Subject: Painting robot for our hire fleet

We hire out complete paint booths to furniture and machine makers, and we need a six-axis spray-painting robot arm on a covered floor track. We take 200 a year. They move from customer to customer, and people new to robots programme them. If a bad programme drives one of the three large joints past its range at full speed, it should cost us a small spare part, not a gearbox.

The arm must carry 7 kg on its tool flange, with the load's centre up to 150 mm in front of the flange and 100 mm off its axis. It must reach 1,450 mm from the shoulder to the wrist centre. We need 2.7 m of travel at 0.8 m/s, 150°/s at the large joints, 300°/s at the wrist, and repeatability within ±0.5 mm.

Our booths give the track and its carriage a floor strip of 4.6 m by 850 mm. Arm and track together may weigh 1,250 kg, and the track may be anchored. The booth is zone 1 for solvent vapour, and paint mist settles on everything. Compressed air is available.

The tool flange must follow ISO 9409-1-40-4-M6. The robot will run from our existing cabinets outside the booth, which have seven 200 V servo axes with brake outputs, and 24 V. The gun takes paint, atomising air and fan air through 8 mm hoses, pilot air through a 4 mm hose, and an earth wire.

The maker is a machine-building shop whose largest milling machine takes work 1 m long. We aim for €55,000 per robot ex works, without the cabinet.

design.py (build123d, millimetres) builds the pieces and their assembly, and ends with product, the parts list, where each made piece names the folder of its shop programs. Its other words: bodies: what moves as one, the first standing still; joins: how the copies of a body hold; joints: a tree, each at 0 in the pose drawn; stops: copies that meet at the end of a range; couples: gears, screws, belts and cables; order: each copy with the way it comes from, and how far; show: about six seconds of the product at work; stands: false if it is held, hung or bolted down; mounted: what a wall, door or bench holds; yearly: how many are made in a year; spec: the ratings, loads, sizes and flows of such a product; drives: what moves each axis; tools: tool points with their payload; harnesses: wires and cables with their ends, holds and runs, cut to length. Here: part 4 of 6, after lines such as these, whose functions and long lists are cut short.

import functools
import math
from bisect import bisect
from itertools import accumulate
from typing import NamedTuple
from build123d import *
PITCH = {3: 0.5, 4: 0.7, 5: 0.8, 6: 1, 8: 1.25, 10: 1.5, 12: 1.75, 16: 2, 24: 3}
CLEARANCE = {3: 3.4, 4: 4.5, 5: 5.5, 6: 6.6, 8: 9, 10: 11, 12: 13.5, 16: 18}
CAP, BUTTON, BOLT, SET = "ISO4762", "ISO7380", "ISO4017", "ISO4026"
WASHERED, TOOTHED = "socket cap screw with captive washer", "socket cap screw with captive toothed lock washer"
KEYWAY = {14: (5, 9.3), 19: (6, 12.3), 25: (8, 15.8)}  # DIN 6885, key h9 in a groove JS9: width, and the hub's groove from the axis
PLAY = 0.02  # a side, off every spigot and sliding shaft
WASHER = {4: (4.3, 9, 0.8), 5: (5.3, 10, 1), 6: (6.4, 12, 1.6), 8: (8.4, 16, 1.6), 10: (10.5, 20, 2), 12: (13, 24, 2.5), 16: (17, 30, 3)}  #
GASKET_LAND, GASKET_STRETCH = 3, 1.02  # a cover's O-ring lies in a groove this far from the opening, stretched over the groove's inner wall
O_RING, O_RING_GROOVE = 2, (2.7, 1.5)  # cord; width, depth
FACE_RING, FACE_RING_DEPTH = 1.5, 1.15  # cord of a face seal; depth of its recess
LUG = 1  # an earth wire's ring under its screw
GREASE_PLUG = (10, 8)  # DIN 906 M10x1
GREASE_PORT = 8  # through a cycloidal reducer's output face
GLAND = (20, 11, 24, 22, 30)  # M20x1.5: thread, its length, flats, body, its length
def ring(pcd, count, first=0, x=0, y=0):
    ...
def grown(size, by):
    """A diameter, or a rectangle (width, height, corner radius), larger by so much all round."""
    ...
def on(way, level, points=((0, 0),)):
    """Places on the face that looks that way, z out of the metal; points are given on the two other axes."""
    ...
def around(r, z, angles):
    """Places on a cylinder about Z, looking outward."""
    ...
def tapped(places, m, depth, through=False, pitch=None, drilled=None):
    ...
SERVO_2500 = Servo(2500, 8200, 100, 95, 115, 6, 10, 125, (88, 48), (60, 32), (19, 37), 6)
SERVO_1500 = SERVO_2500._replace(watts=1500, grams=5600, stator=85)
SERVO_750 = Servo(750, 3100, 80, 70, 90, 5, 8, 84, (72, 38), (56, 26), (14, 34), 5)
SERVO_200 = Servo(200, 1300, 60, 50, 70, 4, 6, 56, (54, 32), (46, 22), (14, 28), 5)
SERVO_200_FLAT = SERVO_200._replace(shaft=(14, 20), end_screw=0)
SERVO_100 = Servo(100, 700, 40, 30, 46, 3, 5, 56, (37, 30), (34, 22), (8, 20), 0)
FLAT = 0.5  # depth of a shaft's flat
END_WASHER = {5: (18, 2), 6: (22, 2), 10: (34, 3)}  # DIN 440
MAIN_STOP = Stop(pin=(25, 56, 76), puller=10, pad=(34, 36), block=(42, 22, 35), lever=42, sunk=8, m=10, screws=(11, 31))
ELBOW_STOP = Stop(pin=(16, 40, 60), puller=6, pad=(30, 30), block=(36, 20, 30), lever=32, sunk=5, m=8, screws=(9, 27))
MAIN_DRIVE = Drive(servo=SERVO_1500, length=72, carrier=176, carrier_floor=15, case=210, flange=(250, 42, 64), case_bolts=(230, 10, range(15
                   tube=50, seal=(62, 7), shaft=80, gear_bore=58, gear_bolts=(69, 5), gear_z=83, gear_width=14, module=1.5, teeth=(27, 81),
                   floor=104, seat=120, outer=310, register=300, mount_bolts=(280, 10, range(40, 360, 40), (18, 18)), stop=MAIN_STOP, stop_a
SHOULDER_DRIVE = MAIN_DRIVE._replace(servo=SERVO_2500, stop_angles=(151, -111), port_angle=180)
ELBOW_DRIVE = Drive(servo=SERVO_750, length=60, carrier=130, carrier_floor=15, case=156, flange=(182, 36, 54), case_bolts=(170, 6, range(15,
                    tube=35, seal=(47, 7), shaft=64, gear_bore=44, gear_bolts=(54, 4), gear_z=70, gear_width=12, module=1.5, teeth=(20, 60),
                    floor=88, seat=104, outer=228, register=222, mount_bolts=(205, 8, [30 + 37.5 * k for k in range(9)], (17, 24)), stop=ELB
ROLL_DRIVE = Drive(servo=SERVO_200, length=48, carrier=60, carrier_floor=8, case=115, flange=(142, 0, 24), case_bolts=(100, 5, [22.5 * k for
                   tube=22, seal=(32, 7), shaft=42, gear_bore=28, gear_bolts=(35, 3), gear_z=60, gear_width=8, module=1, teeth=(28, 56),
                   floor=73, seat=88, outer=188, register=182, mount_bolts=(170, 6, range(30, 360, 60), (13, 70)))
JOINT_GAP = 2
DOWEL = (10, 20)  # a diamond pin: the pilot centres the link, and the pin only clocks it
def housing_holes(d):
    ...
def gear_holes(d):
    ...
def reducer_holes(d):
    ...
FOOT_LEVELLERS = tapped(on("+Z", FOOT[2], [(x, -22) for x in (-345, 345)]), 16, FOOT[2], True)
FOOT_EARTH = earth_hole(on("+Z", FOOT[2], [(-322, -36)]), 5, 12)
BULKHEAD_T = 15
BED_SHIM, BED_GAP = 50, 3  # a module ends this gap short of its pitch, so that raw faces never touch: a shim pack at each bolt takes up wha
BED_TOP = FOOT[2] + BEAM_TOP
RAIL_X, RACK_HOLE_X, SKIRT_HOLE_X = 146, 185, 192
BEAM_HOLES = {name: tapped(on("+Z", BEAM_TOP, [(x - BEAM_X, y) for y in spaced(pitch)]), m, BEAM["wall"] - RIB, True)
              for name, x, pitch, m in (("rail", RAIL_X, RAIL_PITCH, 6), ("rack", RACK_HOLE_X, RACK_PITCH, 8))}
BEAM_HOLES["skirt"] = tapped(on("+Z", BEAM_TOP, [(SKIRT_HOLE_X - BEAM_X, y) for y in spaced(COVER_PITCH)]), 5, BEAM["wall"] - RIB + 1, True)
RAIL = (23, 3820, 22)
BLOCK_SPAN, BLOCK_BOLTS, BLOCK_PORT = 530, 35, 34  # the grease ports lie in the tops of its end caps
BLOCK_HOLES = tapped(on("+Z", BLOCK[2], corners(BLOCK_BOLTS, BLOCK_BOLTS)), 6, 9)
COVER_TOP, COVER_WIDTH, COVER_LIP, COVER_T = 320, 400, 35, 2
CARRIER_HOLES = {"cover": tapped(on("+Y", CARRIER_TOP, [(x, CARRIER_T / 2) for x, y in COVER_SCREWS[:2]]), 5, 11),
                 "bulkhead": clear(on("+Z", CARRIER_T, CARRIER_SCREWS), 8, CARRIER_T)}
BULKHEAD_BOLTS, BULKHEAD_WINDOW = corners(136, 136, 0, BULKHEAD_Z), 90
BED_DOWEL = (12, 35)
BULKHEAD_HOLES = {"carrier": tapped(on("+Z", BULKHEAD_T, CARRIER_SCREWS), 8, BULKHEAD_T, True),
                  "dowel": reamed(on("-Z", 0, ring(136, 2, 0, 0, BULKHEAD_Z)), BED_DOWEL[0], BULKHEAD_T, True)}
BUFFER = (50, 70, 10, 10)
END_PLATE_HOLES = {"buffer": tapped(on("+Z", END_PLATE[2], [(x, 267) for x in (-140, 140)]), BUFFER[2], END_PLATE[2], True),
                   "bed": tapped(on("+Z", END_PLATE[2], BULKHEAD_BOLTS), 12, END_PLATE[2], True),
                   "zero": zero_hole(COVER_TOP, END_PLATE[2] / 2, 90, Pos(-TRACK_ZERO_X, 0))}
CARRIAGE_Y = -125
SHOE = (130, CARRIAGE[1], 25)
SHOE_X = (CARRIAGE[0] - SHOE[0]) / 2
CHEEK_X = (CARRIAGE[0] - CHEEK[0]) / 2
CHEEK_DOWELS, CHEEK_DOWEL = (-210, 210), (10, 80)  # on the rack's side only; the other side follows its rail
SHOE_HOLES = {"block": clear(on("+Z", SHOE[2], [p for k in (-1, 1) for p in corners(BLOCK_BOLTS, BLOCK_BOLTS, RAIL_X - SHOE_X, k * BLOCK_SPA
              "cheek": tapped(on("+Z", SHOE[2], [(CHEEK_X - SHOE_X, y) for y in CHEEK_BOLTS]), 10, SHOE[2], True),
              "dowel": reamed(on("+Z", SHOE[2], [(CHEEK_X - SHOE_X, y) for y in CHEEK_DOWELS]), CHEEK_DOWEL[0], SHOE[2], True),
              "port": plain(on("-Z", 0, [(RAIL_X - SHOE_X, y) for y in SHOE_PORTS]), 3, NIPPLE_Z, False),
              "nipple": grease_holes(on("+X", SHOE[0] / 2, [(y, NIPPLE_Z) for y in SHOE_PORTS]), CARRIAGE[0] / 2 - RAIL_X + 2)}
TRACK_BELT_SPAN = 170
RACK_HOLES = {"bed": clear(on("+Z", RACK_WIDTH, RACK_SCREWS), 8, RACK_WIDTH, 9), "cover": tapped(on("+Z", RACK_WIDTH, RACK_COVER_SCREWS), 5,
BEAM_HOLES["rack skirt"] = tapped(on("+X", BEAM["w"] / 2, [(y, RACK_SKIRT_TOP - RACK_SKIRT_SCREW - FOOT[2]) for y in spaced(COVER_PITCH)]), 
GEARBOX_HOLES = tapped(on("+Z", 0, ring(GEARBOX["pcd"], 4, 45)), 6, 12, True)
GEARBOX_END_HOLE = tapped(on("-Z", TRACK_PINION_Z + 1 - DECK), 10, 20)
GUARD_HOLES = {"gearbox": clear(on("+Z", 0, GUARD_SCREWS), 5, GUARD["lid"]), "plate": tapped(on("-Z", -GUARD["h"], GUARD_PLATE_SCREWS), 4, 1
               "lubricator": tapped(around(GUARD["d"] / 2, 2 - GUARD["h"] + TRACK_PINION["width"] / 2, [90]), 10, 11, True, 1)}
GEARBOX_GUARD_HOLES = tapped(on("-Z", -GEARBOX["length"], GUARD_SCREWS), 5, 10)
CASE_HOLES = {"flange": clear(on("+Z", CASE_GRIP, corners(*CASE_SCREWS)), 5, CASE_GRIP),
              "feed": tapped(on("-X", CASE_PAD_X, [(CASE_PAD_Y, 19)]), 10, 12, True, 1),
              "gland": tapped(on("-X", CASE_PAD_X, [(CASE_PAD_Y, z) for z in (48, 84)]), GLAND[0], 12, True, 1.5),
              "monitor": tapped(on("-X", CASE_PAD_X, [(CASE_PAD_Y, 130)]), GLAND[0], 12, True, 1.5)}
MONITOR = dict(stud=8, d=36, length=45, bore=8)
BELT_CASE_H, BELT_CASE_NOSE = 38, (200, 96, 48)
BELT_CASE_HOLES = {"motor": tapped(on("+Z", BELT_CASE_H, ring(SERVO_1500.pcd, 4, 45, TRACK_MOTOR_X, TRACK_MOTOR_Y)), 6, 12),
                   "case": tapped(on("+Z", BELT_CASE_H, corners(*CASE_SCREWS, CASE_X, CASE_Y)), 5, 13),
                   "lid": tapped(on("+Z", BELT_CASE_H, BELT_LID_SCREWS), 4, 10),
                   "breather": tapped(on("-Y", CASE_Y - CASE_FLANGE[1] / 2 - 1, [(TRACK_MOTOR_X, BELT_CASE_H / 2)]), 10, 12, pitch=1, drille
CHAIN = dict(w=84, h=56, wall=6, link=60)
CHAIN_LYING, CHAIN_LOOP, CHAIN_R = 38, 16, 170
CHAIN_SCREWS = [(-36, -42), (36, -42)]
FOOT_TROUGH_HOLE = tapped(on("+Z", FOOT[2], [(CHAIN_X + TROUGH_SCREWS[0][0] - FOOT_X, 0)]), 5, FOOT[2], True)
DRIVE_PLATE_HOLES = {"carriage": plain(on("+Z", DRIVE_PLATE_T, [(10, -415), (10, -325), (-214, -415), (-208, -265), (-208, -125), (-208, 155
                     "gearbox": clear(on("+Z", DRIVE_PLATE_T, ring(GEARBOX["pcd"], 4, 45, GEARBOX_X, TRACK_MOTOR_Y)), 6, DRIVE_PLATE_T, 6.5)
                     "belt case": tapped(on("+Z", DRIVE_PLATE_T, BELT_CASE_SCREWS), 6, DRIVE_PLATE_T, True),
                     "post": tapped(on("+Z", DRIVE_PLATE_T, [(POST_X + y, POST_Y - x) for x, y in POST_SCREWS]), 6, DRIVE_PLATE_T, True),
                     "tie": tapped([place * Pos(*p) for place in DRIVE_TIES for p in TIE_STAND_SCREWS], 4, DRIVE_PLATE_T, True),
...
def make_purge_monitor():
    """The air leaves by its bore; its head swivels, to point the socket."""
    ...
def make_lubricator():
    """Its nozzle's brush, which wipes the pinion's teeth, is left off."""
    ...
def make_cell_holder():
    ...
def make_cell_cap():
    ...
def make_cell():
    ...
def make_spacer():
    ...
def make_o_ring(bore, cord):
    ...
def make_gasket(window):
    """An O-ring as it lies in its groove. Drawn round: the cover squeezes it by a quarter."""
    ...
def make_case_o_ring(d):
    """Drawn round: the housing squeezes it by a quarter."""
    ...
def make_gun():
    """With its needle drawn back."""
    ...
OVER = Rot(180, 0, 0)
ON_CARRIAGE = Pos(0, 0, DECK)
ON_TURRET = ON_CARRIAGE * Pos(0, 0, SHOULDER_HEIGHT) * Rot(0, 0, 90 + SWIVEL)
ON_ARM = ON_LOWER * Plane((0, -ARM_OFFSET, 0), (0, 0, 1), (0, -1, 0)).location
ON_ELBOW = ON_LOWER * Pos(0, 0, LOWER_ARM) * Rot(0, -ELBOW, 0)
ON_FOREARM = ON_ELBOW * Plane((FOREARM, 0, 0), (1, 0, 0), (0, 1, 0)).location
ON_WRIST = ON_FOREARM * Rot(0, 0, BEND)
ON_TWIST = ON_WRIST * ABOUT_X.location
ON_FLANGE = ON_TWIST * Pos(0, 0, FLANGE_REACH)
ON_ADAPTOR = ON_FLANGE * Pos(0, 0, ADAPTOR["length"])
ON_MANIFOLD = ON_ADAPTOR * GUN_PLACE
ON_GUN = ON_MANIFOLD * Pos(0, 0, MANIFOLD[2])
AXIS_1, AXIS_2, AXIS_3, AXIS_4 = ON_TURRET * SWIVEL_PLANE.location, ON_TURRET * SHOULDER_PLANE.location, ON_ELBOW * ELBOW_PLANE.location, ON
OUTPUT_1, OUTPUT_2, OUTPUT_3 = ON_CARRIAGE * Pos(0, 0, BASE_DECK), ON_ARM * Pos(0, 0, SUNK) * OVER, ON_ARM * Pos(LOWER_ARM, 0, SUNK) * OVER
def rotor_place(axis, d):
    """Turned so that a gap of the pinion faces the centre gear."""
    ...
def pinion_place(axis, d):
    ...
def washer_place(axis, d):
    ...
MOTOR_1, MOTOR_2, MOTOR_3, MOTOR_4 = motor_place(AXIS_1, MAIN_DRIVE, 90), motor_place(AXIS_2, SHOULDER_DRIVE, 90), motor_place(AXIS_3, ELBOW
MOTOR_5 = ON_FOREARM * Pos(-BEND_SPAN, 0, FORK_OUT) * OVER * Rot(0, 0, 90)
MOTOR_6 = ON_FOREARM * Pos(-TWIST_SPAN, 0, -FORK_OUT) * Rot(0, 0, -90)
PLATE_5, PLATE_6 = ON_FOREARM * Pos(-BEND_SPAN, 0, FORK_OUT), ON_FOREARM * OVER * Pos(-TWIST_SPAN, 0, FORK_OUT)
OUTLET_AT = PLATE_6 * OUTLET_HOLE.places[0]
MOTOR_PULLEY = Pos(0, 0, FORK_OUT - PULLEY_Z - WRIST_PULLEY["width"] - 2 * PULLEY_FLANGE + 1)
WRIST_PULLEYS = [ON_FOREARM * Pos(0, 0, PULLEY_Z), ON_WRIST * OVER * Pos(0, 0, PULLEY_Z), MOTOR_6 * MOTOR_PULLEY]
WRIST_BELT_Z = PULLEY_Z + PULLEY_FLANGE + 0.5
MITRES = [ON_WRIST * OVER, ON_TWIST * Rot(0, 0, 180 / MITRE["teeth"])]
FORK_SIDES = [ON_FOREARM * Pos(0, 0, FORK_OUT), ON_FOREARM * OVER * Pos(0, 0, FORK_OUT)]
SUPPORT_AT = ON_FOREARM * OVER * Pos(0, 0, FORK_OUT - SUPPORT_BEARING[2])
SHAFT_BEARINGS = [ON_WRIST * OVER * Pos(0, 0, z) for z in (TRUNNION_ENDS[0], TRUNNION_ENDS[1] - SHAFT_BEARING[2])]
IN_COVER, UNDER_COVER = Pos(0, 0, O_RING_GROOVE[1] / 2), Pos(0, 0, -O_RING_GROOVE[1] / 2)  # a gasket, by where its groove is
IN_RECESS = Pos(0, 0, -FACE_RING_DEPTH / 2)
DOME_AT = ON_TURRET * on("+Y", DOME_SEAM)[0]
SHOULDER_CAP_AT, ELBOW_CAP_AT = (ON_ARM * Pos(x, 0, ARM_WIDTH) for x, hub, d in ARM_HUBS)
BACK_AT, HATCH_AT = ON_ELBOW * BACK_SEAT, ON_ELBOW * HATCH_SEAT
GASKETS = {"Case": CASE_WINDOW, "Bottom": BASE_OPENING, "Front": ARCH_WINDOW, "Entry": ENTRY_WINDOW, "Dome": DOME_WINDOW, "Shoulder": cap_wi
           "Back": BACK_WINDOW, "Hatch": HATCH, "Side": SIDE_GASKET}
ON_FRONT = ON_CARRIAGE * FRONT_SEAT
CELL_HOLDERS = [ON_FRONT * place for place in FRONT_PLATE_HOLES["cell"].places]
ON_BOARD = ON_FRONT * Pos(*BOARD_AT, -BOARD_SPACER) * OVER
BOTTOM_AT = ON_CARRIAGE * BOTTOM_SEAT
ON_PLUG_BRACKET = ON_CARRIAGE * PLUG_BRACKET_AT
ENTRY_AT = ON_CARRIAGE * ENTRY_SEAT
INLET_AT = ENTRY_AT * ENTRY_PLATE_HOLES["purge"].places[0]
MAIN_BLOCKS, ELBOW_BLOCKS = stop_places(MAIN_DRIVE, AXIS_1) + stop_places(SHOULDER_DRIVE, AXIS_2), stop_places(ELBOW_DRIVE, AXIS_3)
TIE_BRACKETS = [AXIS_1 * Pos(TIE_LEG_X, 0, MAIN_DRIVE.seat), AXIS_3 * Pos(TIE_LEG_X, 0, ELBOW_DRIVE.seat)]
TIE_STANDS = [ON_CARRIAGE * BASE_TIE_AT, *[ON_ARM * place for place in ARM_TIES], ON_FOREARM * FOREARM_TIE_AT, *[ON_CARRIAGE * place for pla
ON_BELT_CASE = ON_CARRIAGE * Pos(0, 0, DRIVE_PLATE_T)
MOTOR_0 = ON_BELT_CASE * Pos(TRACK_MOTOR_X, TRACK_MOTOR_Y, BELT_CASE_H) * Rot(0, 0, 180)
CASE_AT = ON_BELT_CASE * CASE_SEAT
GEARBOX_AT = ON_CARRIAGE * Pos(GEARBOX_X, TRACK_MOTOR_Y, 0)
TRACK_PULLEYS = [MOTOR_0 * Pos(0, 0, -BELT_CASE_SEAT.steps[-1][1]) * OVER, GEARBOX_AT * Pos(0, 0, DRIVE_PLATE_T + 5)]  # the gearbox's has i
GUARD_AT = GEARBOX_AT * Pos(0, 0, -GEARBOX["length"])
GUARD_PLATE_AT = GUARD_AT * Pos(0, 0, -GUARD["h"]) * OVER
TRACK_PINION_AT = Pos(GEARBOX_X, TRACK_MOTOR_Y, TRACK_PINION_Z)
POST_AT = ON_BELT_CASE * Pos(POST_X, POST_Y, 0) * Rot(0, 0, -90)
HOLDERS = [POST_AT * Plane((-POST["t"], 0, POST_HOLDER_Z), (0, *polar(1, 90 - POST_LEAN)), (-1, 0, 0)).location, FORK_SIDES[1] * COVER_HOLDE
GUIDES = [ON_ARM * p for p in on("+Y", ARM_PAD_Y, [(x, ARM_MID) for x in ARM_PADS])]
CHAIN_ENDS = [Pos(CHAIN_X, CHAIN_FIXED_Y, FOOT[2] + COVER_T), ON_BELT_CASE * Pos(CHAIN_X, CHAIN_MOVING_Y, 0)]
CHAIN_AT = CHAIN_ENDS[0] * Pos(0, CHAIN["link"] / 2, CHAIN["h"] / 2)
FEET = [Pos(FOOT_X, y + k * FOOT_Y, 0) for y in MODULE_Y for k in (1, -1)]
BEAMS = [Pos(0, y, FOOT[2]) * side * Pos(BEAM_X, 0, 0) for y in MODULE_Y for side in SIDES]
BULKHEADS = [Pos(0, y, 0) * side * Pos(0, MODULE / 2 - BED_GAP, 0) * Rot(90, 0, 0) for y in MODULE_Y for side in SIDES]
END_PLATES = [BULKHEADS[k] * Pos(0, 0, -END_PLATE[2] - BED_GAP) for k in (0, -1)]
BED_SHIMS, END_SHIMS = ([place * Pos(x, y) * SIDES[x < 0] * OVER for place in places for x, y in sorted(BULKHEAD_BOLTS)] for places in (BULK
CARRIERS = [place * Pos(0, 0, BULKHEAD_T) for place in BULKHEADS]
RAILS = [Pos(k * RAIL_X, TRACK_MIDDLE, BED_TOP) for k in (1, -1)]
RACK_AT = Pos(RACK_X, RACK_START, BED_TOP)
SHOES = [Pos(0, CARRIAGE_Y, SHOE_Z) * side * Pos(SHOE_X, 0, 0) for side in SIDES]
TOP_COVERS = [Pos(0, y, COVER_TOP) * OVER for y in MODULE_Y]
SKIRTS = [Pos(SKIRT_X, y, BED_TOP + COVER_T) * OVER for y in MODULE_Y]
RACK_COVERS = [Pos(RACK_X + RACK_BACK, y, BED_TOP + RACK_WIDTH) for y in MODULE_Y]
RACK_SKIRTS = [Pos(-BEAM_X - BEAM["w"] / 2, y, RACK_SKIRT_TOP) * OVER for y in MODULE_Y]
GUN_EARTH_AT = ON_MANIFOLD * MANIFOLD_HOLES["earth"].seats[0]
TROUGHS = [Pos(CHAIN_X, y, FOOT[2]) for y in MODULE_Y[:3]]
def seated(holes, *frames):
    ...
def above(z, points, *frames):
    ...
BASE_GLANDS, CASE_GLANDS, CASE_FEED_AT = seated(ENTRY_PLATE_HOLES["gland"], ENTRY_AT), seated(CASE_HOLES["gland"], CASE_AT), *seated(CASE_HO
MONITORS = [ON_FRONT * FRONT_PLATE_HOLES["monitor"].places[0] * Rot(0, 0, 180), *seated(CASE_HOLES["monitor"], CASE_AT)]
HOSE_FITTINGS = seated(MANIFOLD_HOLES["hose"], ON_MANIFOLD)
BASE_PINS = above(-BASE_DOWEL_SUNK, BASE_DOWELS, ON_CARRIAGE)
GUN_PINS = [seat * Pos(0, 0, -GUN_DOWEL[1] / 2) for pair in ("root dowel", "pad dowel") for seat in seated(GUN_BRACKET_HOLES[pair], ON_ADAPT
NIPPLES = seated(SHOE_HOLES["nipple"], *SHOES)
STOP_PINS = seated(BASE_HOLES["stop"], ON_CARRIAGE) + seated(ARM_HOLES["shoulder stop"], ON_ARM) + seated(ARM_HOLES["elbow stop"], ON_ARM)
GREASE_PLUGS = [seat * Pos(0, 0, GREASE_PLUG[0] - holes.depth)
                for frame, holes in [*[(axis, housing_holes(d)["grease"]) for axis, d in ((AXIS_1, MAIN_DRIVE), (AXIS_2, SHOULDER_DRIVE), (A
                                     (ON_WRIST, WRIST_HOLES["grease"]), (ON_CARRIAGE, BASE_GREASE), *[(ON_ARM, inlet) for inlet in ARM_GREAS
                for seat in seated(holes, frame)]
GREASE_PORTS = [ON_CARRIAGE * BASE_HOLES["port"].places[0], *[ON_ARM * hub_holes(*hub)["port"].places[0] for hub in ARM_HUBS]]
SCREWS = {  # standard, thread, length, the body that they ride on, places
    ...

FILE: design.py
    "Swivel case screw": (CAP, 10, 40, "turret", seated(reducer_holes(MAIN_DRIVE)["case"], AXIS_1)),
    "Shoulder case screw": (CAP, 10, 40, "turret", seated(reducer_holes(MAIN_DRIVE)["case"], AXIS_2)),

    "Elbow case screw": (CAP, 6, 30, "elbow", seated(reducer_holes(ELBOW_DRIVE)["case"], AXIS_3)),
    "Bend motor screw": (CAP, 4, 10, "forearm", seated(SERVO_200.holes, MOTOR_5)),
    "Twist motor screw": (CAP, 3, 10, "forearm", seated(SERVO_100.holes, MOTOR_6)),
    "Bend plate screw": (CAP, 4, 12, "forearm", above(MOTOR_PLATE["t"], plate_screws(SERVO_200), PLATE_5)),
    "Twist plate screw": (CAP, 4, 12, "forearm", above(MOTOR_PLATE["t"], plate_screws(SERVO_100), PLATE_6)),
    "Bend case screw": (CAP, 3, 12, "forearm", seated(BEND_UNIT_HOLES["case"], ON_FOREARM)),
    "Left cover screw": (CAP, 4, 25, "forearm", seated(SIDE_COVER_HOLES["rim"], FORK_SIDES[0])),
    "Right cover screw": (CAP, 4, 25, "forearm", seated(SIDE_COVER_HOLES["rim"], FORK_SIDES[1])),
    "Bend output screw": (WASHERED, 4, 16, "wrist", above(-WRIST_FLOOR, ring(BEND_UNIT["output_pcd"], 6), ON_WRIST * OVER)),
    "Trunnion screw": (CAP, 4, 30, "wrist", seated(TRUNNION_HOLES, ON_WRIST * OVER)),
    "Nose cap screw": (CAP, 3, 20, "wrist", seated(NOSE_CAP_HOLES, ON_TWIST)),
    "Tool flange screw": (CAP, 4, 12, "flange", seated(TOOL_FLANGE_HOLES["reducer"], ON_TWIST)),
    "Gun adaptor screw": (CAP, 6, 16, "flange", seated(GUN_ADAPTOR_HOLES["flange"], ON_FLANGE)),
    "Gun bracket screw": (CAP, 6, 25, "flange", seated(GUN_ADAPTOR_HOLES["bracket"], ON_FLANGE)),
    "Manifold screw": (CAP, 4, 20, "flange", seated(MANIFOLD_HOLES["bracket"], ON_MANIFOLD)),
    "Gun screw": (CAP, 5, 40, "flange", seated(GUN_HOLES, ON_GUN)),
    "Gun earth screw": (TOOTHED, 4, 10, "flange", above(LUG, [(0, 0)], GUN_EARTH_AT)),
    "Post holder screw": (CAP, 5, 12, "carriage", seated(HOLDER_HOLES, HOLDERS[0])),
    "Arm holder screw": (CAP, 5, 16, "lower arm", seated(HOLDER_HOLES, *GUIDES)),
    "Forearm holder screw": (CAP, 5, 16, "forearm", seated(HOLDER_HOLES, HOLDERS[1])),
}
GEARED = {"Swivel": (AXIS_1, MAIN_DRIVE, MOTOR_1, "turret", (CAP, 90, 18, 25)), "Shoulder": (AXIS_2, SHOULDER_DRIVE, MOTOR_2, "turret", (CAP, 90, 18, 25)),
          "Elbow": (AXIS_3, ELBOW_DRIVE, MOTOR_3, "elbow", (WASHERED, 70, 16, 20)), "Roll": (AXIS_4, ROLL_DRIVE, MOTOR_4, "elbow", (WASHERED, 30, 12, 20))}
for joint, (axis, drive, motor, link, (standard, mount_length, motor_length, gear_length)) in GEARED.items():
    SCREWS[f"{joint} housing screw"] = (standard, drive.mount_bolts[1], mount_length, link, seated(housing_holes(drive)["mount"], axis))
    SCREWS[f"{joint} motor screw"] = (CAP, drive.servo.m, motor_length, link, seated(drive.servo.holes, motor))
    SCREWS[f"{joint} gear screw"] = (CAP, drive.gear_bolts[1], gear_length, f"{joint.lower()} input", seated(gear_holes(drive), axis * Pos(0, 0, drive.gear_z)))
    SCREWS[f"{joint} pinion screw"] = (CAP, drive.servo.end_screw, 16, f"{joint.lower()} rotor", [washer_place(axis, drive) * OVER])
PULLEY_MIDDLE, TRACK_PULLEY_MIDDLE, KEY_TOP = PULLEY_SCREW_Z - PULLEY_Z, PULLEY_FLANGE + TRACK_PULLEY["width"] / 2, KEYWAY[SERVO_1500.shaft[0]][1] - 0.3
for link, hub, z, tip, length in [("bend input", WRIST_PULLEYS[0], PULLEY_MIDDLE, WRIST_SHAFT / 2 - FLAT, 8), ("mitre shaft", WRIST_PULLEYS[1], PULLEY_MIDDLE, WRIST_SHAFT / 2 - FLAT, 8),
                                  ("twist rotor", WRIST_PULLEYS[2], PULLEY_MIDDLE, WRIST_SHAFT / 2 - FLAT, 8), ("bend rotor", MOTOR_5 * MOTOR_PULLEY, PULLEY_MIDDLE, SERVO_200.shaft[0] / 2 - FLAT, 6),
                                  ("track rotor", TRACK_PULLEYS[0], TRACK_PULLEY_MIDDLE, KEY_TOP, 12), ("track input", TRACK_PULLEYS[1], TRACK_PULLEY_MIDDLE, KEY_TOP, 12)]:
    SCREWS[f"{link.capitalize()} set screw"] = (SET, 4, length, link, [hub * around(tip + length, z, [0])[0]])
for name, link, hub in [("Driving mitre set screw", "mitre shaft", MITRES[0]), ("Driven mitre set screw", "twist input", MITRES[1])]:
    SCREWS[name] = (SET, 4, 6, link, [hub * around(WRIST_SHAFT / 2 - FLAT + 6, MITRE["screw"], [0])[0]])


def screws(name):
    return placed(make_screw(*SCREWS[name][:3]), SCREWS[name][4])


def placed(piece, places, then=Pos()):
    return [place * then * piece for place in places]


if __name__ == "__main__":
    assembly = Compound(children=[
        *placed(make_foot(), FEET),  # Foot
        *placed(make_beam(), BEAMS),  # Beam
        *placed(make_bulkhead(), BULKHEADS),  # Bulkhead
        *placed(make_end_plate(), END_PLATES),  # End plate
        *placed(make_cover_carrier(), CARRIERS),  # Cover carrier
        *placed(make_ring(0, *BED_DOWEL, 0.6), seated(BULKHEAD_HOLES["dowel"], *BULKHEADS[1:-1:2]), Pos(0, 0, BED_GAP - BED_DOWEL[1] / 2)),  # Bed dowel
        *placed(make_bed_shim(2 * BED_GAP), BED_SHIMS),  # Bed shim
        *placed(make_bed_shim(BED_GAP), END_SHIMS),  # End shim
        *placed(make_nut(12, 18, 10.8), above(BULKHEAD_T, BULKHEAD_BOLTS, *BULKHEADS[2:-1:2])),  # Bed nut
        *placed(make_buffer(*BUFFER), seated(END_PLATE_HOLES["buffer"], *END_PLATES)),  # Track buffer
        *placed(make_rail(), RAILS),  # Rail
        RACK_AT * make_rack(),  # Rack-1
        *placed(make_rack_cover(), RACK_COVERS),  # Rack cover
        *placed(make_rack_skirt(), RACK_SKIRTS),  # Rack skirt
        *placed(make_top_cover(), TOP_COVERS),  # Top cover
        *placed(make_skirt(), SKIRTS),  # Skirt
        *placed(make_trough(), TROUGHS),  # Trough
        *placed(make_chain_end(), CHAIN_ENDS),  # Chain end
        CHAIN_AT * make_energy_chain_run(),  # Energy chain run-1
        CHAIN_AT * Pos(0, CHAIN_LYING * CHAIN["link"], 0) * make_energy_chain_loop(),  # Energy chain loop-1
        *placed(make_nut(5, 8, 4.7), above(-COVER_T, CHAIN_SCREWS, CHAIN_ENDS[0]), OVER),  # Chain nut
        *placed(make_guide_block(), [Pos(i * RAIL_X, CARRIAGE_Y + j * BLOCK_SPAN / 2, BED_TOP) for i in (1, -1) for j in (-1, 1)]),  # Guide block
        *placed(make_shoe(), SHOES),  # Shoe
        *placed(make_cheek(), SHOES, Pos(CHEEK_X - SHOE_X, 0, SHOE[2])),  # Cheek
        *placed(make_ring(0, *CHEEK_DOWEL, 0.6), seated(carriage_holes()["cheek dowel"], ON_CARRIAGE), Pos(0, 0, -CHEEK_DOWEL[1] - 2)),  # Cheek dowel
        *placed(make_fitting(GREASE_PLUG[0], 6, 11, 6.5, 12), NIPPLES),  # Grease nipple
        ON_CARRIAGE * make_carriage_plate(),  # Carriage plate-1
        ON_CARRIAGE * make_drive_plate(),  # Drive plate-1
        GEARBOX_AT * make_gearbox_case(),  # Track gearbox case-1
        GEARBOX_AT * make_gearbox_input(),  # Track gearbox input-1
        GEARBOX_AT * make_gearbox_output(),  # Track gearbox output-1
        GUARD_AT * make_pinion_guard(),  # Pinion guard-1
        GUARD_PLATE_AT * make_guard_plate(),  # Guard plate-1
        GUARD_AT * GUARD_HOLES["lubricator"].places[0] * make_lubricator(),  # Pinion lubricator-1
        TRACK_PINION_AT * make_track_pinion(),  # Track pinion-1
        TRACK_PINION_AT * OVER * make_ring(CLEARANCE[10], *END_WASHER[10]),  # Track pinion washer-1
        TRACK_PULLEYS[0] * pulley(**TRACK_PULLEY, bore=SERVO_1500.shaft[0], keyed=True, second_flange=True),  # Track motor pulley-1
        TRACK_PULLEYS[1] * pulley(**TRACK_PULLEY, bore=SERVO_1500.shaft[0], keyed=True),  # Track pulley-1
        TRACK_PULLEYS[1] * Pos(TRACK_BELT_SPAN / 2, 0, PULLEY_FLANGE + 0.5) * make_belt(TRACK_BELT_SPAN, **TRACK_PULLEY),  # Track belt-1
        ON_BELT_CASE * make_belt_case(),  # Belt case-1
        ON_BELT_CASE * Pos(0, 0, BELT_CASE_H) * make_belt_lid(),  # Belt lid-1
        ON_BELT_CASE * BELT_CASE_HOLES["breather"].seats[0] * make_fitting(10, 8, 14, 16, 12),  # Breather-1
        MOTOR_0 * IN_RECESS * make_o_ring(SERVO_1500.pilot, FACE_RING),  # Track motor seal-1
        *placed(make_o_ring(SERVO_1500.pilot, FACE_RING), [MOTOR_1, MOTOR_2], IN_RECESS),  # Main motor seal
        MOTOR_3 * IN_RECESS * make_o_ring(SERVO_750.pilot, FACE_RING),  # Elbow motor seal-1
        MOTOR_4 * IN_RECESS * make_o_ring(SERVO_200.pilot, FACE_RING),  # Roll motor seal-1
        CASE_AT * UNDER_COVER * make_gasket(GASKETS["Case"]),  # Case gasket-1
        CASE_AT * make_motor_case(),  # Motor case-1
        *placed(make_fitting(*GLAND), BASE_GLANDS + CASE_GLANDS),  # Cable gland
        *placed(make_purge_monitor(), MONITORS),  # Purge monitor
        CASE_FEED_AT * make_fitting(10, 7, 14, 11, AIR_FITTING, 4),  # Case fitting-1
        POST_AT * make_conduit_post(),  # Conduit post-1
        *placed(make_conduit_holder(*CLAMP_RING), HOLDERS),  # Conduit holder
        *placed(make_conduit_holder(*GUIDE_RING), GUIDES),  # Conduit guide
        ON_CARRIAGE * make_base(),  # Base-1
        BASE_PINS[0] * make_ring(0, *BASE_DOWEL, 0.6),  # Base dowel-1
        BASE_PINS[1] * Rot(0, 0, 90) * make_diamond_pin(*BASE_DOWEL, 2 * PLAY, BASE_PIN_SHANK),  # Base diamond pin-1
        *placed(make_ring(*WASHER[16]), seated(BASE_HOLES["foot"], ON_CARRIAGE)),  # Base washer
        BOTTOM_AT * UNDER_COVER * make_gasket(GASKETS["Bottom"]),  # Bottom gasket-1
        BOTTOM_AT * make_bottom_plate(),  # Bottom plate-1
        ON_PLUG_BRACKET * make_plug_bracket(),  # Plug bracket-1
        ON_FRONT * UNDER_COVER * make_gasket(GASKETS["Front"]),  # Front gasket-1
        ON_FRONT * make_front_plate(),  # Front plate-1
        *placed(make_spacer(), above(-BOARD_SPACER, BOARD_SCREWS, ON_BOARD)),  # Board spacer
        ON_BOARD * make_battery_board(),  # Battery board-1
        *placed(make_cell_holder(), CELL_HOLDERS),  # Cell holder
        *placed(make_cell(), CELL_HOLDERS),  # Cell
        *placed(make_cell_cap(), CELL_HOLDERS, CELL_CAP_THREAD.places[0]),  # Holder cap
        INLET_AT * make_fitting(10, INLET_STUD, 14, 13, AIR_FITTING, 4),  # Purge inlet-1
        ENTRY_AT * UNDER_COVER * make_gasket(GASKETS["Entry"]),  # Entry gasket-1
        ENTRY_AT * make_entry_plate(),  # Entry plate-1
        *placed(make_main_stop_pin(), STOP_PINS[:2]),  # Main stop pin
        STOP_PINS[2] * make_elbow_stop_pin(),  # Elbow stop pin-1
        *placed(make_stop_pad(MAIN_STOP), STOP_PINS[:2]),  # Stop pad
        STOP_PINS[2] * make_stop_pad(ELBOW_STOP),  # Elbow stop pad-1
        *placed(make_main_stop_block(), MAIN_BLOCKS),  # Main stop block
        *placed(make_elbow_stop_block(), ELBOW_BLOCKS),  # Elbow stop block
        *placed(make_screw(SET, *GREASE_PLUG), GREASE_PLUGS),  # Grease plug
        *placed(make_o_ring(GREASE_PORT + 1, FACE_RING), GREASE_PORTS, IN_RECESS),  # Grease port seal
        AXIS_1 * make_main_drive_housing(),  # Main drive housing-1
        AXIS_2 * make_shoulder_drive_housing(),  # Shoulder drive housing-1
        AXIS_3 * make_elbow_drive_housing(),  # Elbow drive housing-1
        AXIS_4 * make_roll_housing(),  # Roll housing-1
        *placed(make_main_gear(), [AXIS_1, AXIS_2], Pos(0, 0, MAIN_DRIVE.gear_z)),  # Main gear
        AXIS_3 * Pos(0, 0, ELBOW_DRIVE.gear_z) * make_elbow_gear(),  # Elbow gear-1
        AXIS_4 * Pos(0, 0, ROLL_DRIVE.gear_z) * make_roll_gear(),  # Roll gear-1
        *placed(make_main_pinion(), [pinion_place(axis, MAIN_DRIVE) for axis in (AXIS_1, AXIS_2)]),  # Main pinion
        pinion_place(AXIS_3, ELBOW_DRIVE) * make_elbow_pinion(),  # Elbow pinion-1
        pinion_place(AXIS_4, ROLL_DRIVE) * make_roll_pinion(),  # Roll pinion-1
        *placed(make_ring(CLEARANCE[6], *END_WASHER[6]), [washer_place(axis, MAIN_DRIVE) for axis in (AXIS_1, AXIS_2)]),  # Main pinion washer
        *placed(make_ring(CLEARANCE[5], *END_WASHER[5]), [washer_place(AXIS_3, ELBOW_DRIVE), washer_place(AXIS_4, ROLL_DRIVE)]),  # Small pinion washer
        *placed(make_main_tube(), [OUTPUT_1, OUTPUT_2]),  # Main tube
        OUTPUT_3 * make_elbow_tube(),  # Elbow tube-1
        AXIS_4 * make_roll_tube(),  # Roll tube-1
        *placed(make_lip_seal(MAIN_DRIVE.tube, *MAIN_DRIVE.seal), [AXIS_1, AXIS_2], Pos(0, 0, MAIN_DRIVE.floor + MAIN_DRIVE.seal[1]) * OVER),  # Main tube seal
        AXIS_3 * Pos(0, 0, ELBOW_DRIVE.floor + ELBOW_DRIVE.seal[1]) * OVER * make_lip_seal(ELBOW_DRIVE.tube, *ELBOW_DRIVE.seal),  # Elbow tube seal-1
        AXIS_4 * Pos(0, 0, ROLL_DRIVE.floor + ROLL_DRIVE.seal[1]) * OVER * make_lip_seal(ROLL_DRIVE.tube, *ROLL_DRIVE.seal),  # Roll tube seal-1
        AXIS_4 * Pos(0, 0, JOINT_GAP) * make_lip_seal(*ROLL_SEAL),  # Roll seal-1
        *placed(make_diamond_pin(*DOWEL, 2 * PLAY), seated(reducer_holes(MAIN_DRIVE)["dowel"], OUTPUT_1, OUTPUT_2) + seated(reducer_holes(ELBOW_DRIVE)["dowel"], OUTPUT_3), Pos(0, 0, -DOWEL[1] / 2)),  # Output dowel
        *placed(make_case_o_ring(MAIN_DRIVE), [AXIS_1, AXIS_2], Pos(0, 0, MAIN_DRIVE.o_ring_z)),  # Main case seal
        AXIS_3 * Pos(0, 0, ELBOW_DRIVE.o_ring_z) * make_case_o_ring(ELBOW_DRIVE),  # Elbow case seal-1
        AXIS_1 * make_reducer_case(MAIN_DRIVE),  # Swivel reducer case-1
        OUTPUT_1 * make_reducer_output(MAIN_DRIVE),  # Swivel reducer output-1
        AXIS_1 * make_reducer_input(MAIN_DRIVE),  # Swivel reducer input-1
        AXIS_2 * make_reducer_case(MAIN_DRIVE),  # Shoulder reducer case-1
        OUTPUT_2 * make_reducer_output(SHOULDER_DRIVE),  # Shoulder reducer output-1
        AXIS_2 * make_reducer_input(MAIN_DRIVE),  # Shoulder reducer input-1
        AXIS_3 * make_reducer_case(ELBOW_DRIVE),  # Elbow reducer case-1
        OUTPUT_3 * make_reducer_output(ELBOW_DRIVE),  # Elbow reducer output-1
        AXIS_3 * make_reducer_input(ELBOW_DRIVE),  # Elbow reducer input-1
        AXIS_4 * make_reducer_case(ROLL_DRIVE),  # Roll reducer case-1
        AXIS_4 * make_reducer_output(ROLL_DRIVE),  # Roll reducer output-1
        AXIS_4 * make_reducer_input(ROLL_DRIVE),  # Roll reducer input-1
        MOTOR_0 * make_stator(SERVO_1500),  # Track stator-1
        MOTOR_0 * make_brake(SERVO_1500),  # Track brake-1
        MOTOR_0 * make_encoder(SERVO_1500),  # Track encoder-1
        MOTOR_0 * make_rotor(SERVO_1500),  # Track rotor-1
        MOTOR_1 * make_stator(SERVO_1500),  # Swivel stator-1
        MOTOR_1 * make_brake(SERVO_1500),  # Swivel brake-1
        MOTOR_1 * make_encoder(SERVO_1500),  # Swivel encoder-1
        rotor_place(AXIS_1, MAIN_DRIVE) * make_rotor(SERVO_1500),  # Swivel rotor-1
        MOTOR_2 * make_stator(SERVO_2500),  # Shoulder stator-1
        MOTOR_2 * make_brake(SERVO_2500),  # Shoulder brake-1
        MOTOR_2 * make_encoder(SERVO_2500),  # Shoulder encoder-1
        rotor_place(AXIS_2, MAIN_DRIVE) * make_rotor(SERVO_2500),  # Shoulder rotor-1
        MOTOR_3 * make_stator(SERVO_750),  # Elbow stator-1
        MOTOR_3 * make_brake(SERVO_750),  # Elbow brake-1
        MOTOR_3 * make_encoder(SERVO_750),  # Elbow encoder-1
        rotor_place(AXIS_3, ELBOW_DRIVE) * make_rotor(SERVO_750),  # Elbow rotor-1
        MOTOR_4 * make_stator(SERVO_200),  # Roll stator-1
        MOTOR_4 * make_brake(SERVO_200),  # Roll brake-1
        MOTOR_4 * make_encoder(SERVO_200),  # Roll encoder-1
        rotor_place(AXIS_4, ROLL_DRIVE) * make_rotor(SERVO_200),  # Roll rotor-1
        MOTOR_5 * make_stator(SERVO_200_FLAT),  # Bend stator-1
        MOTOR_5 * make_brake(SERVO_200_FLAT),  # Bend brake-1
        MOTOR_5 * make_encoder(SERVO_200_FLAT),  # Bend encoder-1
        MOTOR_5 * make_rotor(SERVO_200_FLAT),  # Bend rotor-1
        MOTOR_6 * make_stator(SERVO_100),  # Twist stator-1
        MOTOR_6 * make_brake(SERVO_100),  # Twist brake-1
        MOTOR_6 * make_encoder(SERVO_100),  # Twist encoder-1
        MOTOR_6 * make_rotor(SERVO_100),  # Twist rotor-1
        *placed(make_tie_bracket(), TIE_BRACKETS),  # Tie bracket
        *placed(make_tie_stand(), TIE_STANDS),  # Tie stand
        ON_TURRET * make_turret(),  # Turret-1
        DOME_AT * IN_COVER * make_gasket(GASKETS["Dome"]),  # Dome gasket-1
        DOME_AT * make_dome(),  # Dome-1
        ON_ARM * make_lower_arm(),  # Lower arm-1
        SHOULDER_CAP_AT * IN_COVER * make_gasket(GASKETS["Shoulder"]),  # Shoulder gasket-1
        SHOULDER_CAP_AT * make_shoulder_cap(),  # Shoulder cap-1
        ELBOW_CAP_AT * IN_COVER * make_gasket(GASKETS["Elbow"]),  # Elbow gasket-1
        ELBOW_CAP_AT * make_elbow_cap(),  # Elbow cap-1
        ON_ELBOW * make_elbow_housing(),  # Elbow housing-1
        BACK_AT * UNDER_COVER * make_gasket(GASKETS["Back"]),  # Back gasket-1
        BACK_AT * make_back_plate(),  # Back plate-1
        HATCH_AT * UNDER_COVER * make_gasket(GASKETS["Hatch"]),  # Hatch gasket-1
        HATCH_AT * make_hatch_plate(),  # Hatch plate-1
        ON_FOREARM * make_forearm(),  # Forearm-1
        *placed(make_gasket(GASKETS["Side"]), FORK_SIDES, Pos(*SIDE_MIDDLE) * IN_COVER),  # Side gasket
        *placed(make_side_cover(), FORK_SIDES),  # Side cover

        PLATE_5 * make_bend_motor_plate(),  # Bend motor plate-1
        PLATE_6 * make_twist_motor_plate(),  # Twist motor plate-1
        OUTLET_AT * make_fitting(6, MOTOR_PLATE["t"], 8, 7, 12, 2.5),  # Purge outlet-1
        MOTOR_5 * MOTOR_PULLEY * make_bend_pulley(),  # Bend pulley-1
        *placed(make_wrist_pulley(), WRIST_PULLEYS),  # Wrist pulley
        ON_FOREARM * Pos(-BEND_SPAN / 2, 0, WRIST_BELT_Z) * make_belt(BEND_SPAN, **WRIST_PULLEY),  # Bend belt-1
        ON_FOREARM * OVER * Pos(-TWIST_SPAN / 2, 0, WRIST_BELT_Z) * make_belt(TWIST_SPAN, **WRIST_PULLEY),  # Twist belt-1
        ON_FOREARM * make_bend_case(),  # Bend reducer case-1
        ON_WRIST * make_bend_output(),  # Bend reducer output-1
        ON_FOREARM * make_bend_input(),  # Bend reducer input-1
        SUPPORT_AT * make_ring(69, *SUPPORT_BEARING[1:], 0.3),  # Support bearing outer ring-1
        SUPPORT_AT * make_ring(SUPPORT_BEARING[0], 68.95, SUPPORT_BEARING[2]),  # Support bearing inner ring-1
        *placed(make_lip_seal(*FORK_SEAL), [ON_FOREARM * OVER, ON_FOREARM], Pos(0, 0, FORK_IN + 0.5)),  # Fork seal
        ON_WRIST * make_wrist_body(),  # Wrist body-1
        ON_WRIST * OVER * make_trunnion(),  # Trunnion-1
        *placed(make_ring(13, *SHAFT_BEARING[1:], 0.3), SHAFT_BEARINGS),  # Shaft bearing outer ring
        *placed(make_ring(SHAFT_BEARING[0], 12.5, SHAFT_BEARING[2]), SHAFT_BEARINGS),  # Shaft bearing inner ring
        ON_WRIST * OVER * make_mitre_shaft(),  # Mitre shaft-1
        *placed(make_ring(*SHIM), [ON_WRIST * OVER * Pos(0, 0, z) for z in (TRUNNION_ENDS[1], TRUNNION_ENDS[0] - SHIM[2], MITRE["back"])]),  # Shim washer
        *placed(make_mitre_gear(), MITRES),  # Mitre gear
        ON_TWIST * make_twist_case(),  # Twist reducer case-1
        ON_TWIST * make_twist_output(),  # Twist reducer output-1
        MITRES[1] * make_twist_input(),  # Twist reducer input-1
        ON_TWIST * make_nose_cap(),  # Nose cap-1
        ON_TWIST * Pos(0, 0, NOSE_CAP_TOP - 0.5) * OVER * make_lip_seal(*NOSE_SEAL),  # Nose seal-1
        ON_TWIST * make_tool_flange(),  # Tool flange-1
        ON_TWIST * Pos(*TWIST_DOWEL_AT, TWIST_UNIT["face"] - TWIST_DOWEL[1] / 2) * make_ring(0, *TWIST_DOWEL, 0.6),  # Twist dowel-1
        ON_WRIST * Pos(*BEND_DOWEL_AT, BEND_UNIT["face"] - BEND_DOWEL[1] / 2) * make_ring(0, *BEND_DOWEL, 0.6),  # Bend dowel-1
        *placed(make_ring(0, *GUN_DOWEL, 0.5), GUN_PINS[::2]),  # Gun dowel
        *placed(make_diamond_pin(*GUN_DOWEL, PLAY), GUN_PINS[1::2]),  # Gun diamond pin
        ON_FLANGE * Pos(0, TOOL["pcd"] / 2, -TOOL_DOWEL[1] / 2) * Rot(0, 0, 90) * make_diamond_pin(*TOOL_DOWEL, PLAY),  # Tool dowel-1
        ON_FLANGE * make_gun_adaptor(),  # Gun adaptor-1
        ON_ADAPTOR * make_gun_bracket(),  # Gun bracket-1
        ON_MANIFOLD * make_manifold(),  # Manifold-1
        *placed(make_fitting(8, 6, 11.5, 12.5, FITTING_LENGTH, PORT), HOSE_FITTINGS[:3]),  # Hose fitting
        HOSE_FITTINGS[3] * make_fitting(8, 6, 10, 8.5, FITTING_LENGTH, 2.5),  # Pilot fitting-1
        *placed(make_o_ring(*PORT_RING), seated(MANIFOLD_HOLES["port"], ON_MANIFOLD), Pos(0, 0, PORT_RECESS[1] / 2)),  # Port seal
        ON_GUN * make_gun(),  # Spray gun-1
        *screws("Levelling screw"),  # Levelling screw
        *screws("Bed bolt"),  # Bed bolt
        *screws("End plate bolt"),  # End plate bolt
        *screws("Rail screw"),  # Rail screw
        *screws("Rack screw"),  # Rack screw
        *screws("Rack cover screw"),  # Rack cover screw
        *screws("Carrier screw"),  # Carrier screw
        *screws("Skirt screw"),  # Skirt screw
        *screws("Top cover screw"),  # Top cover screw
        *screws("Trough screw"),  # Trough screw
        *screws("Fixed chain screw"),  # Fixed chain screw
        *screws("Bed earth screw"),  # Bed earth screw
        *screws("Moving chain screw"),  # Moving chain screw
        *screws("Block screw"),  # Block screw
        *screws("Carriage screw"),  # Carriage screw
        *screws("Drive plate screw"),  # Drive plate screw
        *screws("Gearbox screw"),  # Gearbox screw
        *screws("Track pinion screw"),  # Track pinion screw
        *screws("Guard screw"),  # Guard screw
        *screws("Guard plate screw"),  # Guard plate screw
        *screws("Belt case screw"),  # Belt case screw
        *screws("Belt lid screw"),  # Belt lid screw
        *screws("Track motor screw"),  # Track motor screw
        *screws("Motor case screw"),  # Motor case screw
        *screws("Post screw"),  # Post screw
        *screws("Base bolt"),  # Base bolt
        *screws("Base earth screw"),  # Base earth screw
        *screws("Bottom plate screw"),  # Bottom plate screw
        *screws("Front plate screw"),  # Front plate screw
        *screws("Entry plate screw"),  # Entry plate screw
        *screws("Base tie screw"),  # Base tie screw
        *screws("Drive tie screw"),  # Drive tie screw
        *screws("Board screw"),  # Board screw
        *screws("Swivel output screw"),  # Swivel output screw
        *screws("Dome screw"),  # Dome screw
        *screws("Eye plug"),  # Eye plug
        *screws("Plug bracket screw"),  # Plug bracket screw
        *screws("Trunk tie screw"),  # Trunk tie screw
        *screws("Rack skirt screw"),  # Rack skirt screw
        *screws("Swivel bracket screw"),  # Swivel bracket screw
        *screws("Shoulder output screw"),  # Shoulder output screw
        *screws("Elbow output screw"),  # Elbow output screw
        *screws("Arm earth screw"),  # Arm earth screw
        *screws("Arm boss screw"),  # Arm boss screw
        *screws("Arm tie screw"),  # Arm tie screw
        *screws("Forearm tie screw"),  # Forearm tie screw
        *screws("Main stop screw"),  # Main stop screw
        *screws("Elbow stop screw"),  # Elbow stop screw
        *screws("Hub cap screw"),  # Hub cap screw
        *screws("Hatch screw"),  # Hatch screw
        *screws("Elbow bracket screw"),  # Elbow bracket screw
        *screws("Back plate screw"),  # Back plate screw
        *screws("Roll output screw"),  # Roll output screw
        *screws("Roll case screw"),  # Roll case screw
        *screws("Swivel case screw"),  # Swivel case screw
        *screws("Shoulder case screw"),  # Shoulder case screw
        *screws("Elbow case screw"),  # Elbow case screw
        *screws("Bend motor screw"),  # Bend motor screw
        *screws("Twist motor screw"),  # Twist motor screw
        *screws("Bend plate screw"),  # Bend plate screw
        *screws("Twist plate screw"),  # Twist plate screw
        *screws("Bend case screw"),  # Bend case screw
        *screws("Left cover screw"),  # Left cover screw
        *screws("Right cover screw"),  # Right cover screw
        *screws("Bend output screw"),  # Bend output screw
        *screws("Trunnion screw"),  # Trunnion screw
        *screws("Nose cap screw"),  # Nose cap screw
        *screws("Tool flange screw"),  # Tool flange screw
        *screws("Gun adaptor screw"),  # Gun adaptor screw
        *screws("Gun bracket screw"),  # Gun bracket screw
        *screws("Manifold screw"),  # Manifold screw
        *screws("Gun screw"),  # Gun screw
        *screws("Gun earth screw"),  # Gun earth screw
        *screws("Post holder screw"),  # Post holder screw
        *screws("Arm holder screw"),  # Arm holder screw
        *screws("Forearm holder screw"),  # Forearm holder screw
        *screws("Swivel housing screw"),  # Swivel housing screw
        *screws("Swivel motor screw"),  # Swivel motor screw
        *screws("Swivel gear screw"),  # Swivel gear screw
        *screws("Swivel pinion screw"),  # Swivel pinion screw
        *screws("Shoulder housing screw"),  # Shoulder housing screw
        *screws("Shoulder motor screw"),  # Shoulder motor screw
        *screws("Shoulder gear screw"),  # Shoulder gear screw
        *screws("Shoulder pinion screw"),  # Shoulder pinion screw
        *screws("Elbow housing screw"),  # Elbow housing screw
        *screws("Elbow motor screw"),  # Elbow motor screw
        *screws("Elbow gear screw"),  # Elbow gear screw
        *screws("Elbow pinion screw"),  # Elbow pinion screw
        *screws("Roll housing screw"),  # Roll housing screw
        *screws("Roll motor screw"),  # Roll motor screw
        *screws("Roll gear screw"),  # Roll gear screw
        *screws("Roll pinion screw"),  # Roll pinion screw
        *screws("Bend input set screw"),  # Bend input set screw
        *screws("Mitre shaft set screw"),  # Mitre shaft set screw
        *screws("Twist rotor set screw"),  # Twist rotor set screw
        *screws("Bend rotor set screw"),  # Bend rotor set screw
        *screws("Track rotor set screw"),  # Track rotor set screw
        *screws("Track input set screw"),  # Track input set screw
        *screws("Driving mitre set screw"),  # Driving mitre set screw
        *screws("Driven mitre set screw"),  # Driven mitre set screw
    ])


# ================================================================ product
def point(frame, x=0, y=0, z=0):
    return [round(v, 4) for v in (frame * Pos(x, y, z)).position]


def way(frame, x=0, y=0, z=1):
    return [round(v, 7) for v in ((frame * Pos(x, y, z)).position - frame.position).normalized()]


def copies(name, last=None, first=1):
    return [f"{name}-{k}" for k in range(first, (last or len(SCREWS[name][4])) + 1)]


def female(*patterns):
    return [{"male": False, "d": h.d, "pitch": h.pitch, "from": point(p), "to": point(p, z=-h.depth)} for h in patterns if h.kind == "tapped" for p in h.places]


def male(m, length, pitch=None):
    return [{"male": True, "d": m, "pitch": pitch or PITCH[m], "from": [0, 0, 0], "to": [0, 0, -length]}]


def bought(what, finish, material, grams, threads=()):
    return {"bought": what, "finish": finish, "material": material, "grams": round(grams, 2), **({"threads": threads} if threads else {})}


BLUE, GREY, DARK, BLACK = "#14309c paint", "#a9a8a3 paint", "#25272b paint", "black plastic"
A356, ALUMINIUM, S235, C45, STAINLESS, GEAR_STEEL, FKM = "aluminium A356", "aluminium 6061-T6", "mild steel S235", "steel C45", "stainless steel 304", "case-hardening steel 16MnCr5", "rubber FKM"
# The foundry delivers the A356 castings heat-treated to T6 and resin-sealed; the shop has no step for either
MADE = [(S235, GREY, "Foot, Beam, Bulkhead, Cover carrier, End plate, Shoe, Cheek, Carriage plate"),
        (S235, DARK, "Drive plate, Conduit post, Guard plate, Belt lid"),
        (A356, DARK, "Belt case"),
        (STAINLESS, "stainless steel", "Top cover, Skirt, Rack cover, Rack skirt, Trough, Manifold, Tool flange, Main stop pin, Elbow stop pin"),
        (S235, BLUE, "Front plate, Entry plate, Bottom plate, Back plate, Hatch plate"),
        (S235, "zinc steel", "Tie bracket, Tie stand, Plug bracket, Bend motor plate, Twist motor plate"),
        ("cast iron", BLUE, "Base, Main drive housing, Shoulder drive housing"),
        ("ductile iron", BLUE, "Turret"),
        (A356, BLUE, "Motor case, Dome, Lower arm, Shoulder cap, Elbow cap, Elbow drive housing, Elbow housing, Roll housing, Forearm, Side cover"),
        (A356, GREY, "Wrist body"),
        (ALUMINIUM, "aluminium", "Pinion guard, Nose cap, Gun adaptor, Gun bracket, Wrist pulley, Bend pulley"),
        (GEAR_STEEL, "steel", "Main pinion, Elbow pinion, Roll pinion, Track pinion, Main gear, Elbow gear, Roll gear"),
        (C45, "steel", "Main tube, Elbow tube, Roll tube, Trunnion, Mitre shaft"),
        (C45, "blackened steel", "Main stop block, Elbow stop block"),
        ("FR4", "green plastic", "Battery board")]
pieces = {name: {"folder": name.lower().replace(" ", "_"), "material": material, "finish": finish} for material, finish, names in MADE for name in names.split(", ")}
for name, patterns in {"Foot": [FOOT_LEVELLERS, FOOT_TROUGH_HOLE, FOOT_EARTH], "Beam": BEAM_HOLES, "Bulkhead": BULKHEAD_HOLES, "End plate": END_PLATE_HOLES, "Shoe": SHOE_HOLES, "Carriage plate": carriage_holes(),
                       "Drive plate": DRIVE_PLATE_HOLES, "Pinion guard": GUARD_HOLES, "Conduit post": [POST_HOLES], "Belt case": BELT_CASE_HOLES, "Motor case": CASE_HOLES, "Base": [*BASE_HOLES.values(), BASE_TIE_HOLES, BASE_GREASE], "Bottom plate": [BOTTOM_PLATE_HOLES], "Front plate": FRONT_PLATE_HOLES,
                       "Cover carrier": CARRIER_HOLES, "Entry plate": ENTRY_PLATE_HOLES, "Shoulder drive housing": housing_holes(SHOULDER_DRIVE),
                       "Main drive housing": housing_holes(MAIN_DRIVE), "Elbow drive housing": housing_holes(ELBOW_DRIVE), "Roll housing": housing_holes(ROLL_DRIVE), "Turret": [*TURRET_HOLES.values(), TURRET_EYES],
                       "Lower arm": [*ARM_HOLES.values(), ARM_TIE_HOLES, ARM_BOSS_HOLES, ARM_EARTH, *ARM_GREASE, *(hub_holes(*hub)["cap"] for hub in ARM_HUBS)], "Elbow housing": ELBOW_HOLES, "Forearm": FOREARM_HOLES, "Side cover": SIDE_COVER_HOLES,
                       "Bend motor plate": [plate_holes(SERVO_200)], "Twist motor plate": [plate_holes(SERVO_100), OUTLET_HOLE], "Wrist pulley": [pulley_hole(**WRIST_PULLEY, bore=WRIST_SHAFT)],
                       "Bend pulley": [pulley_hole(**WRIST_PULLEY, bore=SERVO_200.shaft[0])], "Wrist body": WRIST_HOLES, "Tool flange": TOOL_FLANGE_HOLES, "Gun bracket": GUN_BRACKET_HOLES, "Manifold": MANIFOLD_HOLES}.items():
    pieces[name]["threads"] = female(*(patterns.values() if isinstance(patterns, dict) else patterns))
pieces |= {name: {"bought": f"{standard} M{m}x{length}"} for name, (standard, m, length, *_) in SCREWS.items()}
pieces |= {name: {"bought": what} for name, what in {"Bed nut": "ISO4032 M12", "Chain nut": "ISO4032 M5", "Base washer": "ISO7089 M16", "Base dowel": "ISO2338 12x32",
                                                     "Bed dowel": "ISO2338 12x35", "Cheek dowel": "ISO2338 10x80", "Twist dowel": "ISO2338 5x12", "Bend dowel": "ISO2338 5x16", "Gun dowel": "ISO2338 4x10",
                                                     "Shaft bearing outer ring": "BEARING 608", "Shaft bearing inner ring": "BEARING 608"}.items()}  # the 608s are sealed, 2RS, and keep the wrist's grease from the belt
pieces |= {name: bought(pieces[name]["bought"], "blackened steel" if standard == WASHERED else "zinc steel", "steel", 0.0062 * m * m * (length + 2.7 * m), male(m, length - WASHER[m][2]))
           for name, (standard, m, length, *_) in SCREWS.items() if standard in (WASHERED, TOOTHED)}
SERVOS = {"Track": SERVO_1500, "Swivel": SERVO_1500, "Shoulder": SERVO_2500, "Elbow": SERVO_750, "Roll": SERVO_200, "Bend": SERVO_200_FLAT, "Twist": SERVO_100}
for joint, servo in SERVOS.items():
    shaft = "shaft to order {} x {} with ".format(*servo.shaft) + (f"key and end thread M{servo.end_screw}" if servo.end_screw else "a flat")
    what = f"AC servo motor 200 V {servo.watts} W, frame {servo.frame}, {shaft}, oil seal, 24 V holding brake and absolute encoder ({joint.lower()})"
    pieces |= {f"{joint} stator": bought(what, DARK, "steel", 0.58 * servo.grams), f"{joint} rotor": bought(what, "steel", "steel", 0.22 * servo.grams, female(servo.end_hole) if servo.end_screw else ()),
               f"{joint} brake": bought(what, "zinc steel", "steel", 0.16 * servo.grams), f"{joint} encoder": bought(what, "#8c1c18 plastic", "PBT-GF30", 0.04 * servo.grams)}
REDUCERS = {  # what is bought, its ratio, grams, holes
    "Swivel": ("hollow cycloidal reducer 980 N m, 41:1, with angular-contact main bearings and seal", 41, 17500, reducer_holes(MAIN_DRIVE)),
    "Shoulder": ("hollow cycloidal reducer 1200 N m, 51:1, with angular-contact main bearings and seal", 51, 17500, reducer_holes(MAIN_DRIVE)),
    "Elbow": ("hollow cycloidal reducer 420 N m, 41:1, with angular-contact main bearings and seal", 41, 8000, reducer_holes(ELBOW_DRIVE)),
    "Roll": ("hollow strain wave reducer size 32, 50:1, with crossed-roller bearing for 580 N m of tilt", 50, 4400, reducer_holes(ROLL_DRIVE)),
    "Bend": ("flat strain wave reducer size 20, 80:1, with crossed-roller bearing and sealed input shaft", 80, 650, BEND_UNIT_HOLES),
    "Twist": ("flat strain wave reducer size 17, 50:1, with crossed-roller bearing and input shaft", 50, 600, TWIST_UNIT_HOLES)}
for joint, (what, ratio, grams, holes) in REDUCERS.items():
    for part, finish, share, pattern in (("case", "blackened steel", 0.42, "case"), ("output", "steel", 0.5, "output"), ("input", "steel", 0.08, "gear")):
        pieces[f"{joint} reducer {part}"] = bought(what, finish, "steel", share * grams, female(holes[pattern]) if pattern in holes else ())
TRACK_RATIO = 20
TRACK_GEARBOX, GUIDE = f"planetary gearbox frame 80, {TRACK_RATIO}:1, with input shaft", f"linear guide size 25, rail {RAIL[1]} long with two blocks, double seals and scrapers, top grease ports with O-rings"
ENERGY_CHAIN = f"energy chain 44 x 72, R{CHAIN_R}, {CHAIN_LYING + CHAIN_LOOP} links with shelves and separators, and two end brackets with strain-relief combs"
for name, (shaft, outside, width) in {"Main tube seal": (MAIN_DRIVE.tube, *MAIN_DRIVE.seal), "Elbow tube seal": (ELBOW_DRIVE.tube, *ELBOW_DRIVE.seal), "Roll tube seal": (ROLL_DRIVE.tube, *ROLL_DRIVE.seal),
                                      "Roll seal": ROLL_SEAL, "Fork seal": FORK_SEAL, "Nose seal": NOSE_SEAL}.items():
    pieces[name] = bought(f"rotary lip seal FKM {shaft}x{outside}x{width}", "#5a3424 rubber", FKM, outside / 4)
for name, window in GASKETS.items():
    wall = grown(window, GASKET_LAND)
    free_bore = round((2 * (wall[0] + wall[1] - (4 - math.pi) * wall[2]) / math.pi if isinstance(wall, tuple) else wall) / GASKET_STRETCH)
    pieces[f"{name} gasket"] = bought(f"O-ring FKM {free_bore} x {O_RING}", "black rubber", FKM, 0.0185 * free_bore)
for name, free_bore in {"Track motor seal": SERVO_1500.pilot, "Main motor seal": SERVO_1500.pilot, "Elbow motor seal": SERVO_750.pilot, "Roll motor seal": SERVO_200.pilot, "Grease port seal": GREASE_PORT + 1}.items():
    pieces[name] = bought(f"O-ring FKM {free_bore} x {FACE_RING}", "black rubber", FKM, 0.0105 * free_bore)
pieces |= {
    "Track gearbox case": bought(TRACK_GEARBOX, "blackened steel", "steel", 2200, female(GEARBOX_HOLES, GEARBOX_GUARD_HOLES)),
    "Track gearbox input": bought(TRACK_GEARBOX, "steel", "steel", 330),
    "Track gearbox output": bought(TRACK_GEARBOX, "steel", "steel", 570, female(GEARBOX_END_HOLE)),
    "Rail": bought(GUIDE, "steel", "steel", 12000),
    "Guide block": bought(GUIDE, "steel", "steel", 600, female(BLOCK_HOLES)),
    "Rack": bought("hardened gear rack module 3, 29 x 29, drilled and tapped to order", "blackened steel", "steel", 18000, female(RACK_HOLES["cover"])),
    "Grease nipple": bought("grease nipple DIN 71412 A M10x1", "zinc steel", "steel", 7, male(10, 6, 1)),
    **{name: bought(f"pack of slotted machinery shims 50 x 50, slot 13, leaves of 0.05 to 2, about {t} thick", "stainless steel", STAINLESS, 16.5 * t) for name, t in (("Bed shim", 2 * BED_GAP), ("End shim", BED_GAP))},
    **{name: bought(f"hardened diamond locating pin {d} x {length}, shank {shank} p6", "steel", "steel", 0.0046 * d * d * length)
       for name, (d, length), shank in (("Base diamond pin", BASE_DOWEL, BASE_PIN_SHANK[0]), ("Output dowel", DOWEL, DOWEL[0]), ("Tool dowel", TOOL_DOWEL, TOOL_DOWEL[0]), ("Gun diamond pin", GUN_DOWEL, GUN_DOWEL[0]))},
    "Pinion lubricator": bought("spring-fed grease cartridge 60 ml with brush nozzle M10x1", "white plastic", "PA6", 110, male(10, 11, 1)),
    "Track buffer": bought("polyurethane buffer 50 x 70 with M10 stud", "black rubber", "TPU", 170, male(*BUFFER[2:])),
    **{name: bought("polyurethane sleeve 90 Shore A, {} x {} x {}".format(stop.pad_bore, *stop.pad), "black rubber", "TPU", 18) for name, stop in (("Stop pad", MAIN_STOP), ("Elbow stop pad", ELBOW_STOP))},
    "Chain end": bought(ENERGY_CHAIN, BLACK, "PA6-GF30", 150),
    "Energy chain run": bought(ENERGY_CHAIN, BLACK, "PA6-GF30", 85 * CHAIN_LYING),
    "Energy chain loop": bought(ENERGY_CHAIN, BLACK, "PA6-GF30", 85 * CHAIN_LOOP),
    **{name: bought(f"timing pulley HTD 5M, 40 teeth, {flanges}, bore 19 with keyway", "aluminium", ALUMINIUM, grams, female(pulley_hole(**TRACK_PULLEY, bore=SERVO_1500.shaft[0])))
       for name, flanges, grams in (("Track pulley", "one flange", 130), ("Track motor pulley", "two flanges", 148))},
    "Track belt": bought("timing belt HTD 540-5M-15", "black rubber", "rubber CR", 32),
    "Bend belt": bought("timing belt HTD 500-5M-9", "black rubber", "rubber CR", 18),
    "Twist belt": bought("timing belt HTD 700-5M-9", "black rubber", "rubber CR", 27),
    "Track pinion washer": bought("washer DIN 440 for M10", "zinc steel", "steel", 19),
    "Main pinion washer": bought("washer DIN 440 for M6", "zinc steel", "steel", 5),
    "Small pinion washer": bought("washer DIN 440 for M5", "zinc steel", "steel", 4),
    "Shim washer": bought("shim washer 8 x 12 x 1.5", "steel", "steel", 1),
    "Support bearing outer ring": bought("ball bearing 6812, 60 x 78 x 10", "steel", "steel", 60),
    "Support bearing inner ring": bought("ball bearing 6812, 60 x 78 x 10", "steel", "steel", 45),
    "Mitre gear": bought("hardened stock mitre gear, module 1.25, 20 teeth, bore 8", "steel", "steel", 32, female(MITRE_HOLE)),

    "Grease plug": bought("socket plug DIN 906 M10x1", "zinc steel", "steel", 4, male(*GREASE_PLUG, 1)),
    "Cable gland": bought("Ex barrier gland M20x1.5, potted on its cable, with a clamp for the screen", "nickel", "brass C360", 95, male(*GLAND[:2], 1.5)),
    "Board spacer": bought("hexagon spacer M3 x 8, male-female", "brass", "brass C360", 2, male(3, 4.5) + female(tapped(on("+Z", BOARD_SPACER), 3, 6))),
    "Purge monitor": bought("purge outlet valve 0.04 MPa with spark arrestor, two pressure switches and a flow switch, Ex ia, M20x1.5", "aluminium", ALUMINIUM, 130, male(GLAND[0], MONITOR["stud"], 1.5)),
    "Breather": bought("sintered breather M10x1", "nickel", "brass C360", 20, male(10, 8, 1)),
    "Purge inlet": bought("push-in bulkhead fitting, 8 mm to 4 mm hose, M10x1", "nickel", "brass C360", 24, male(10, INLET_STUD, 1)),
    "Purge outlet": bought("air diffuser M6 with a tail for 4 mm hose", "nickel", "brass C360", 5, male(6, MOTOR_PLATE["t"])),
    "Case fitting": bought("push-in fitting for 6 mm hose, M10x1", "nickel", "brass C360", 16, male(10, 7, 1)),
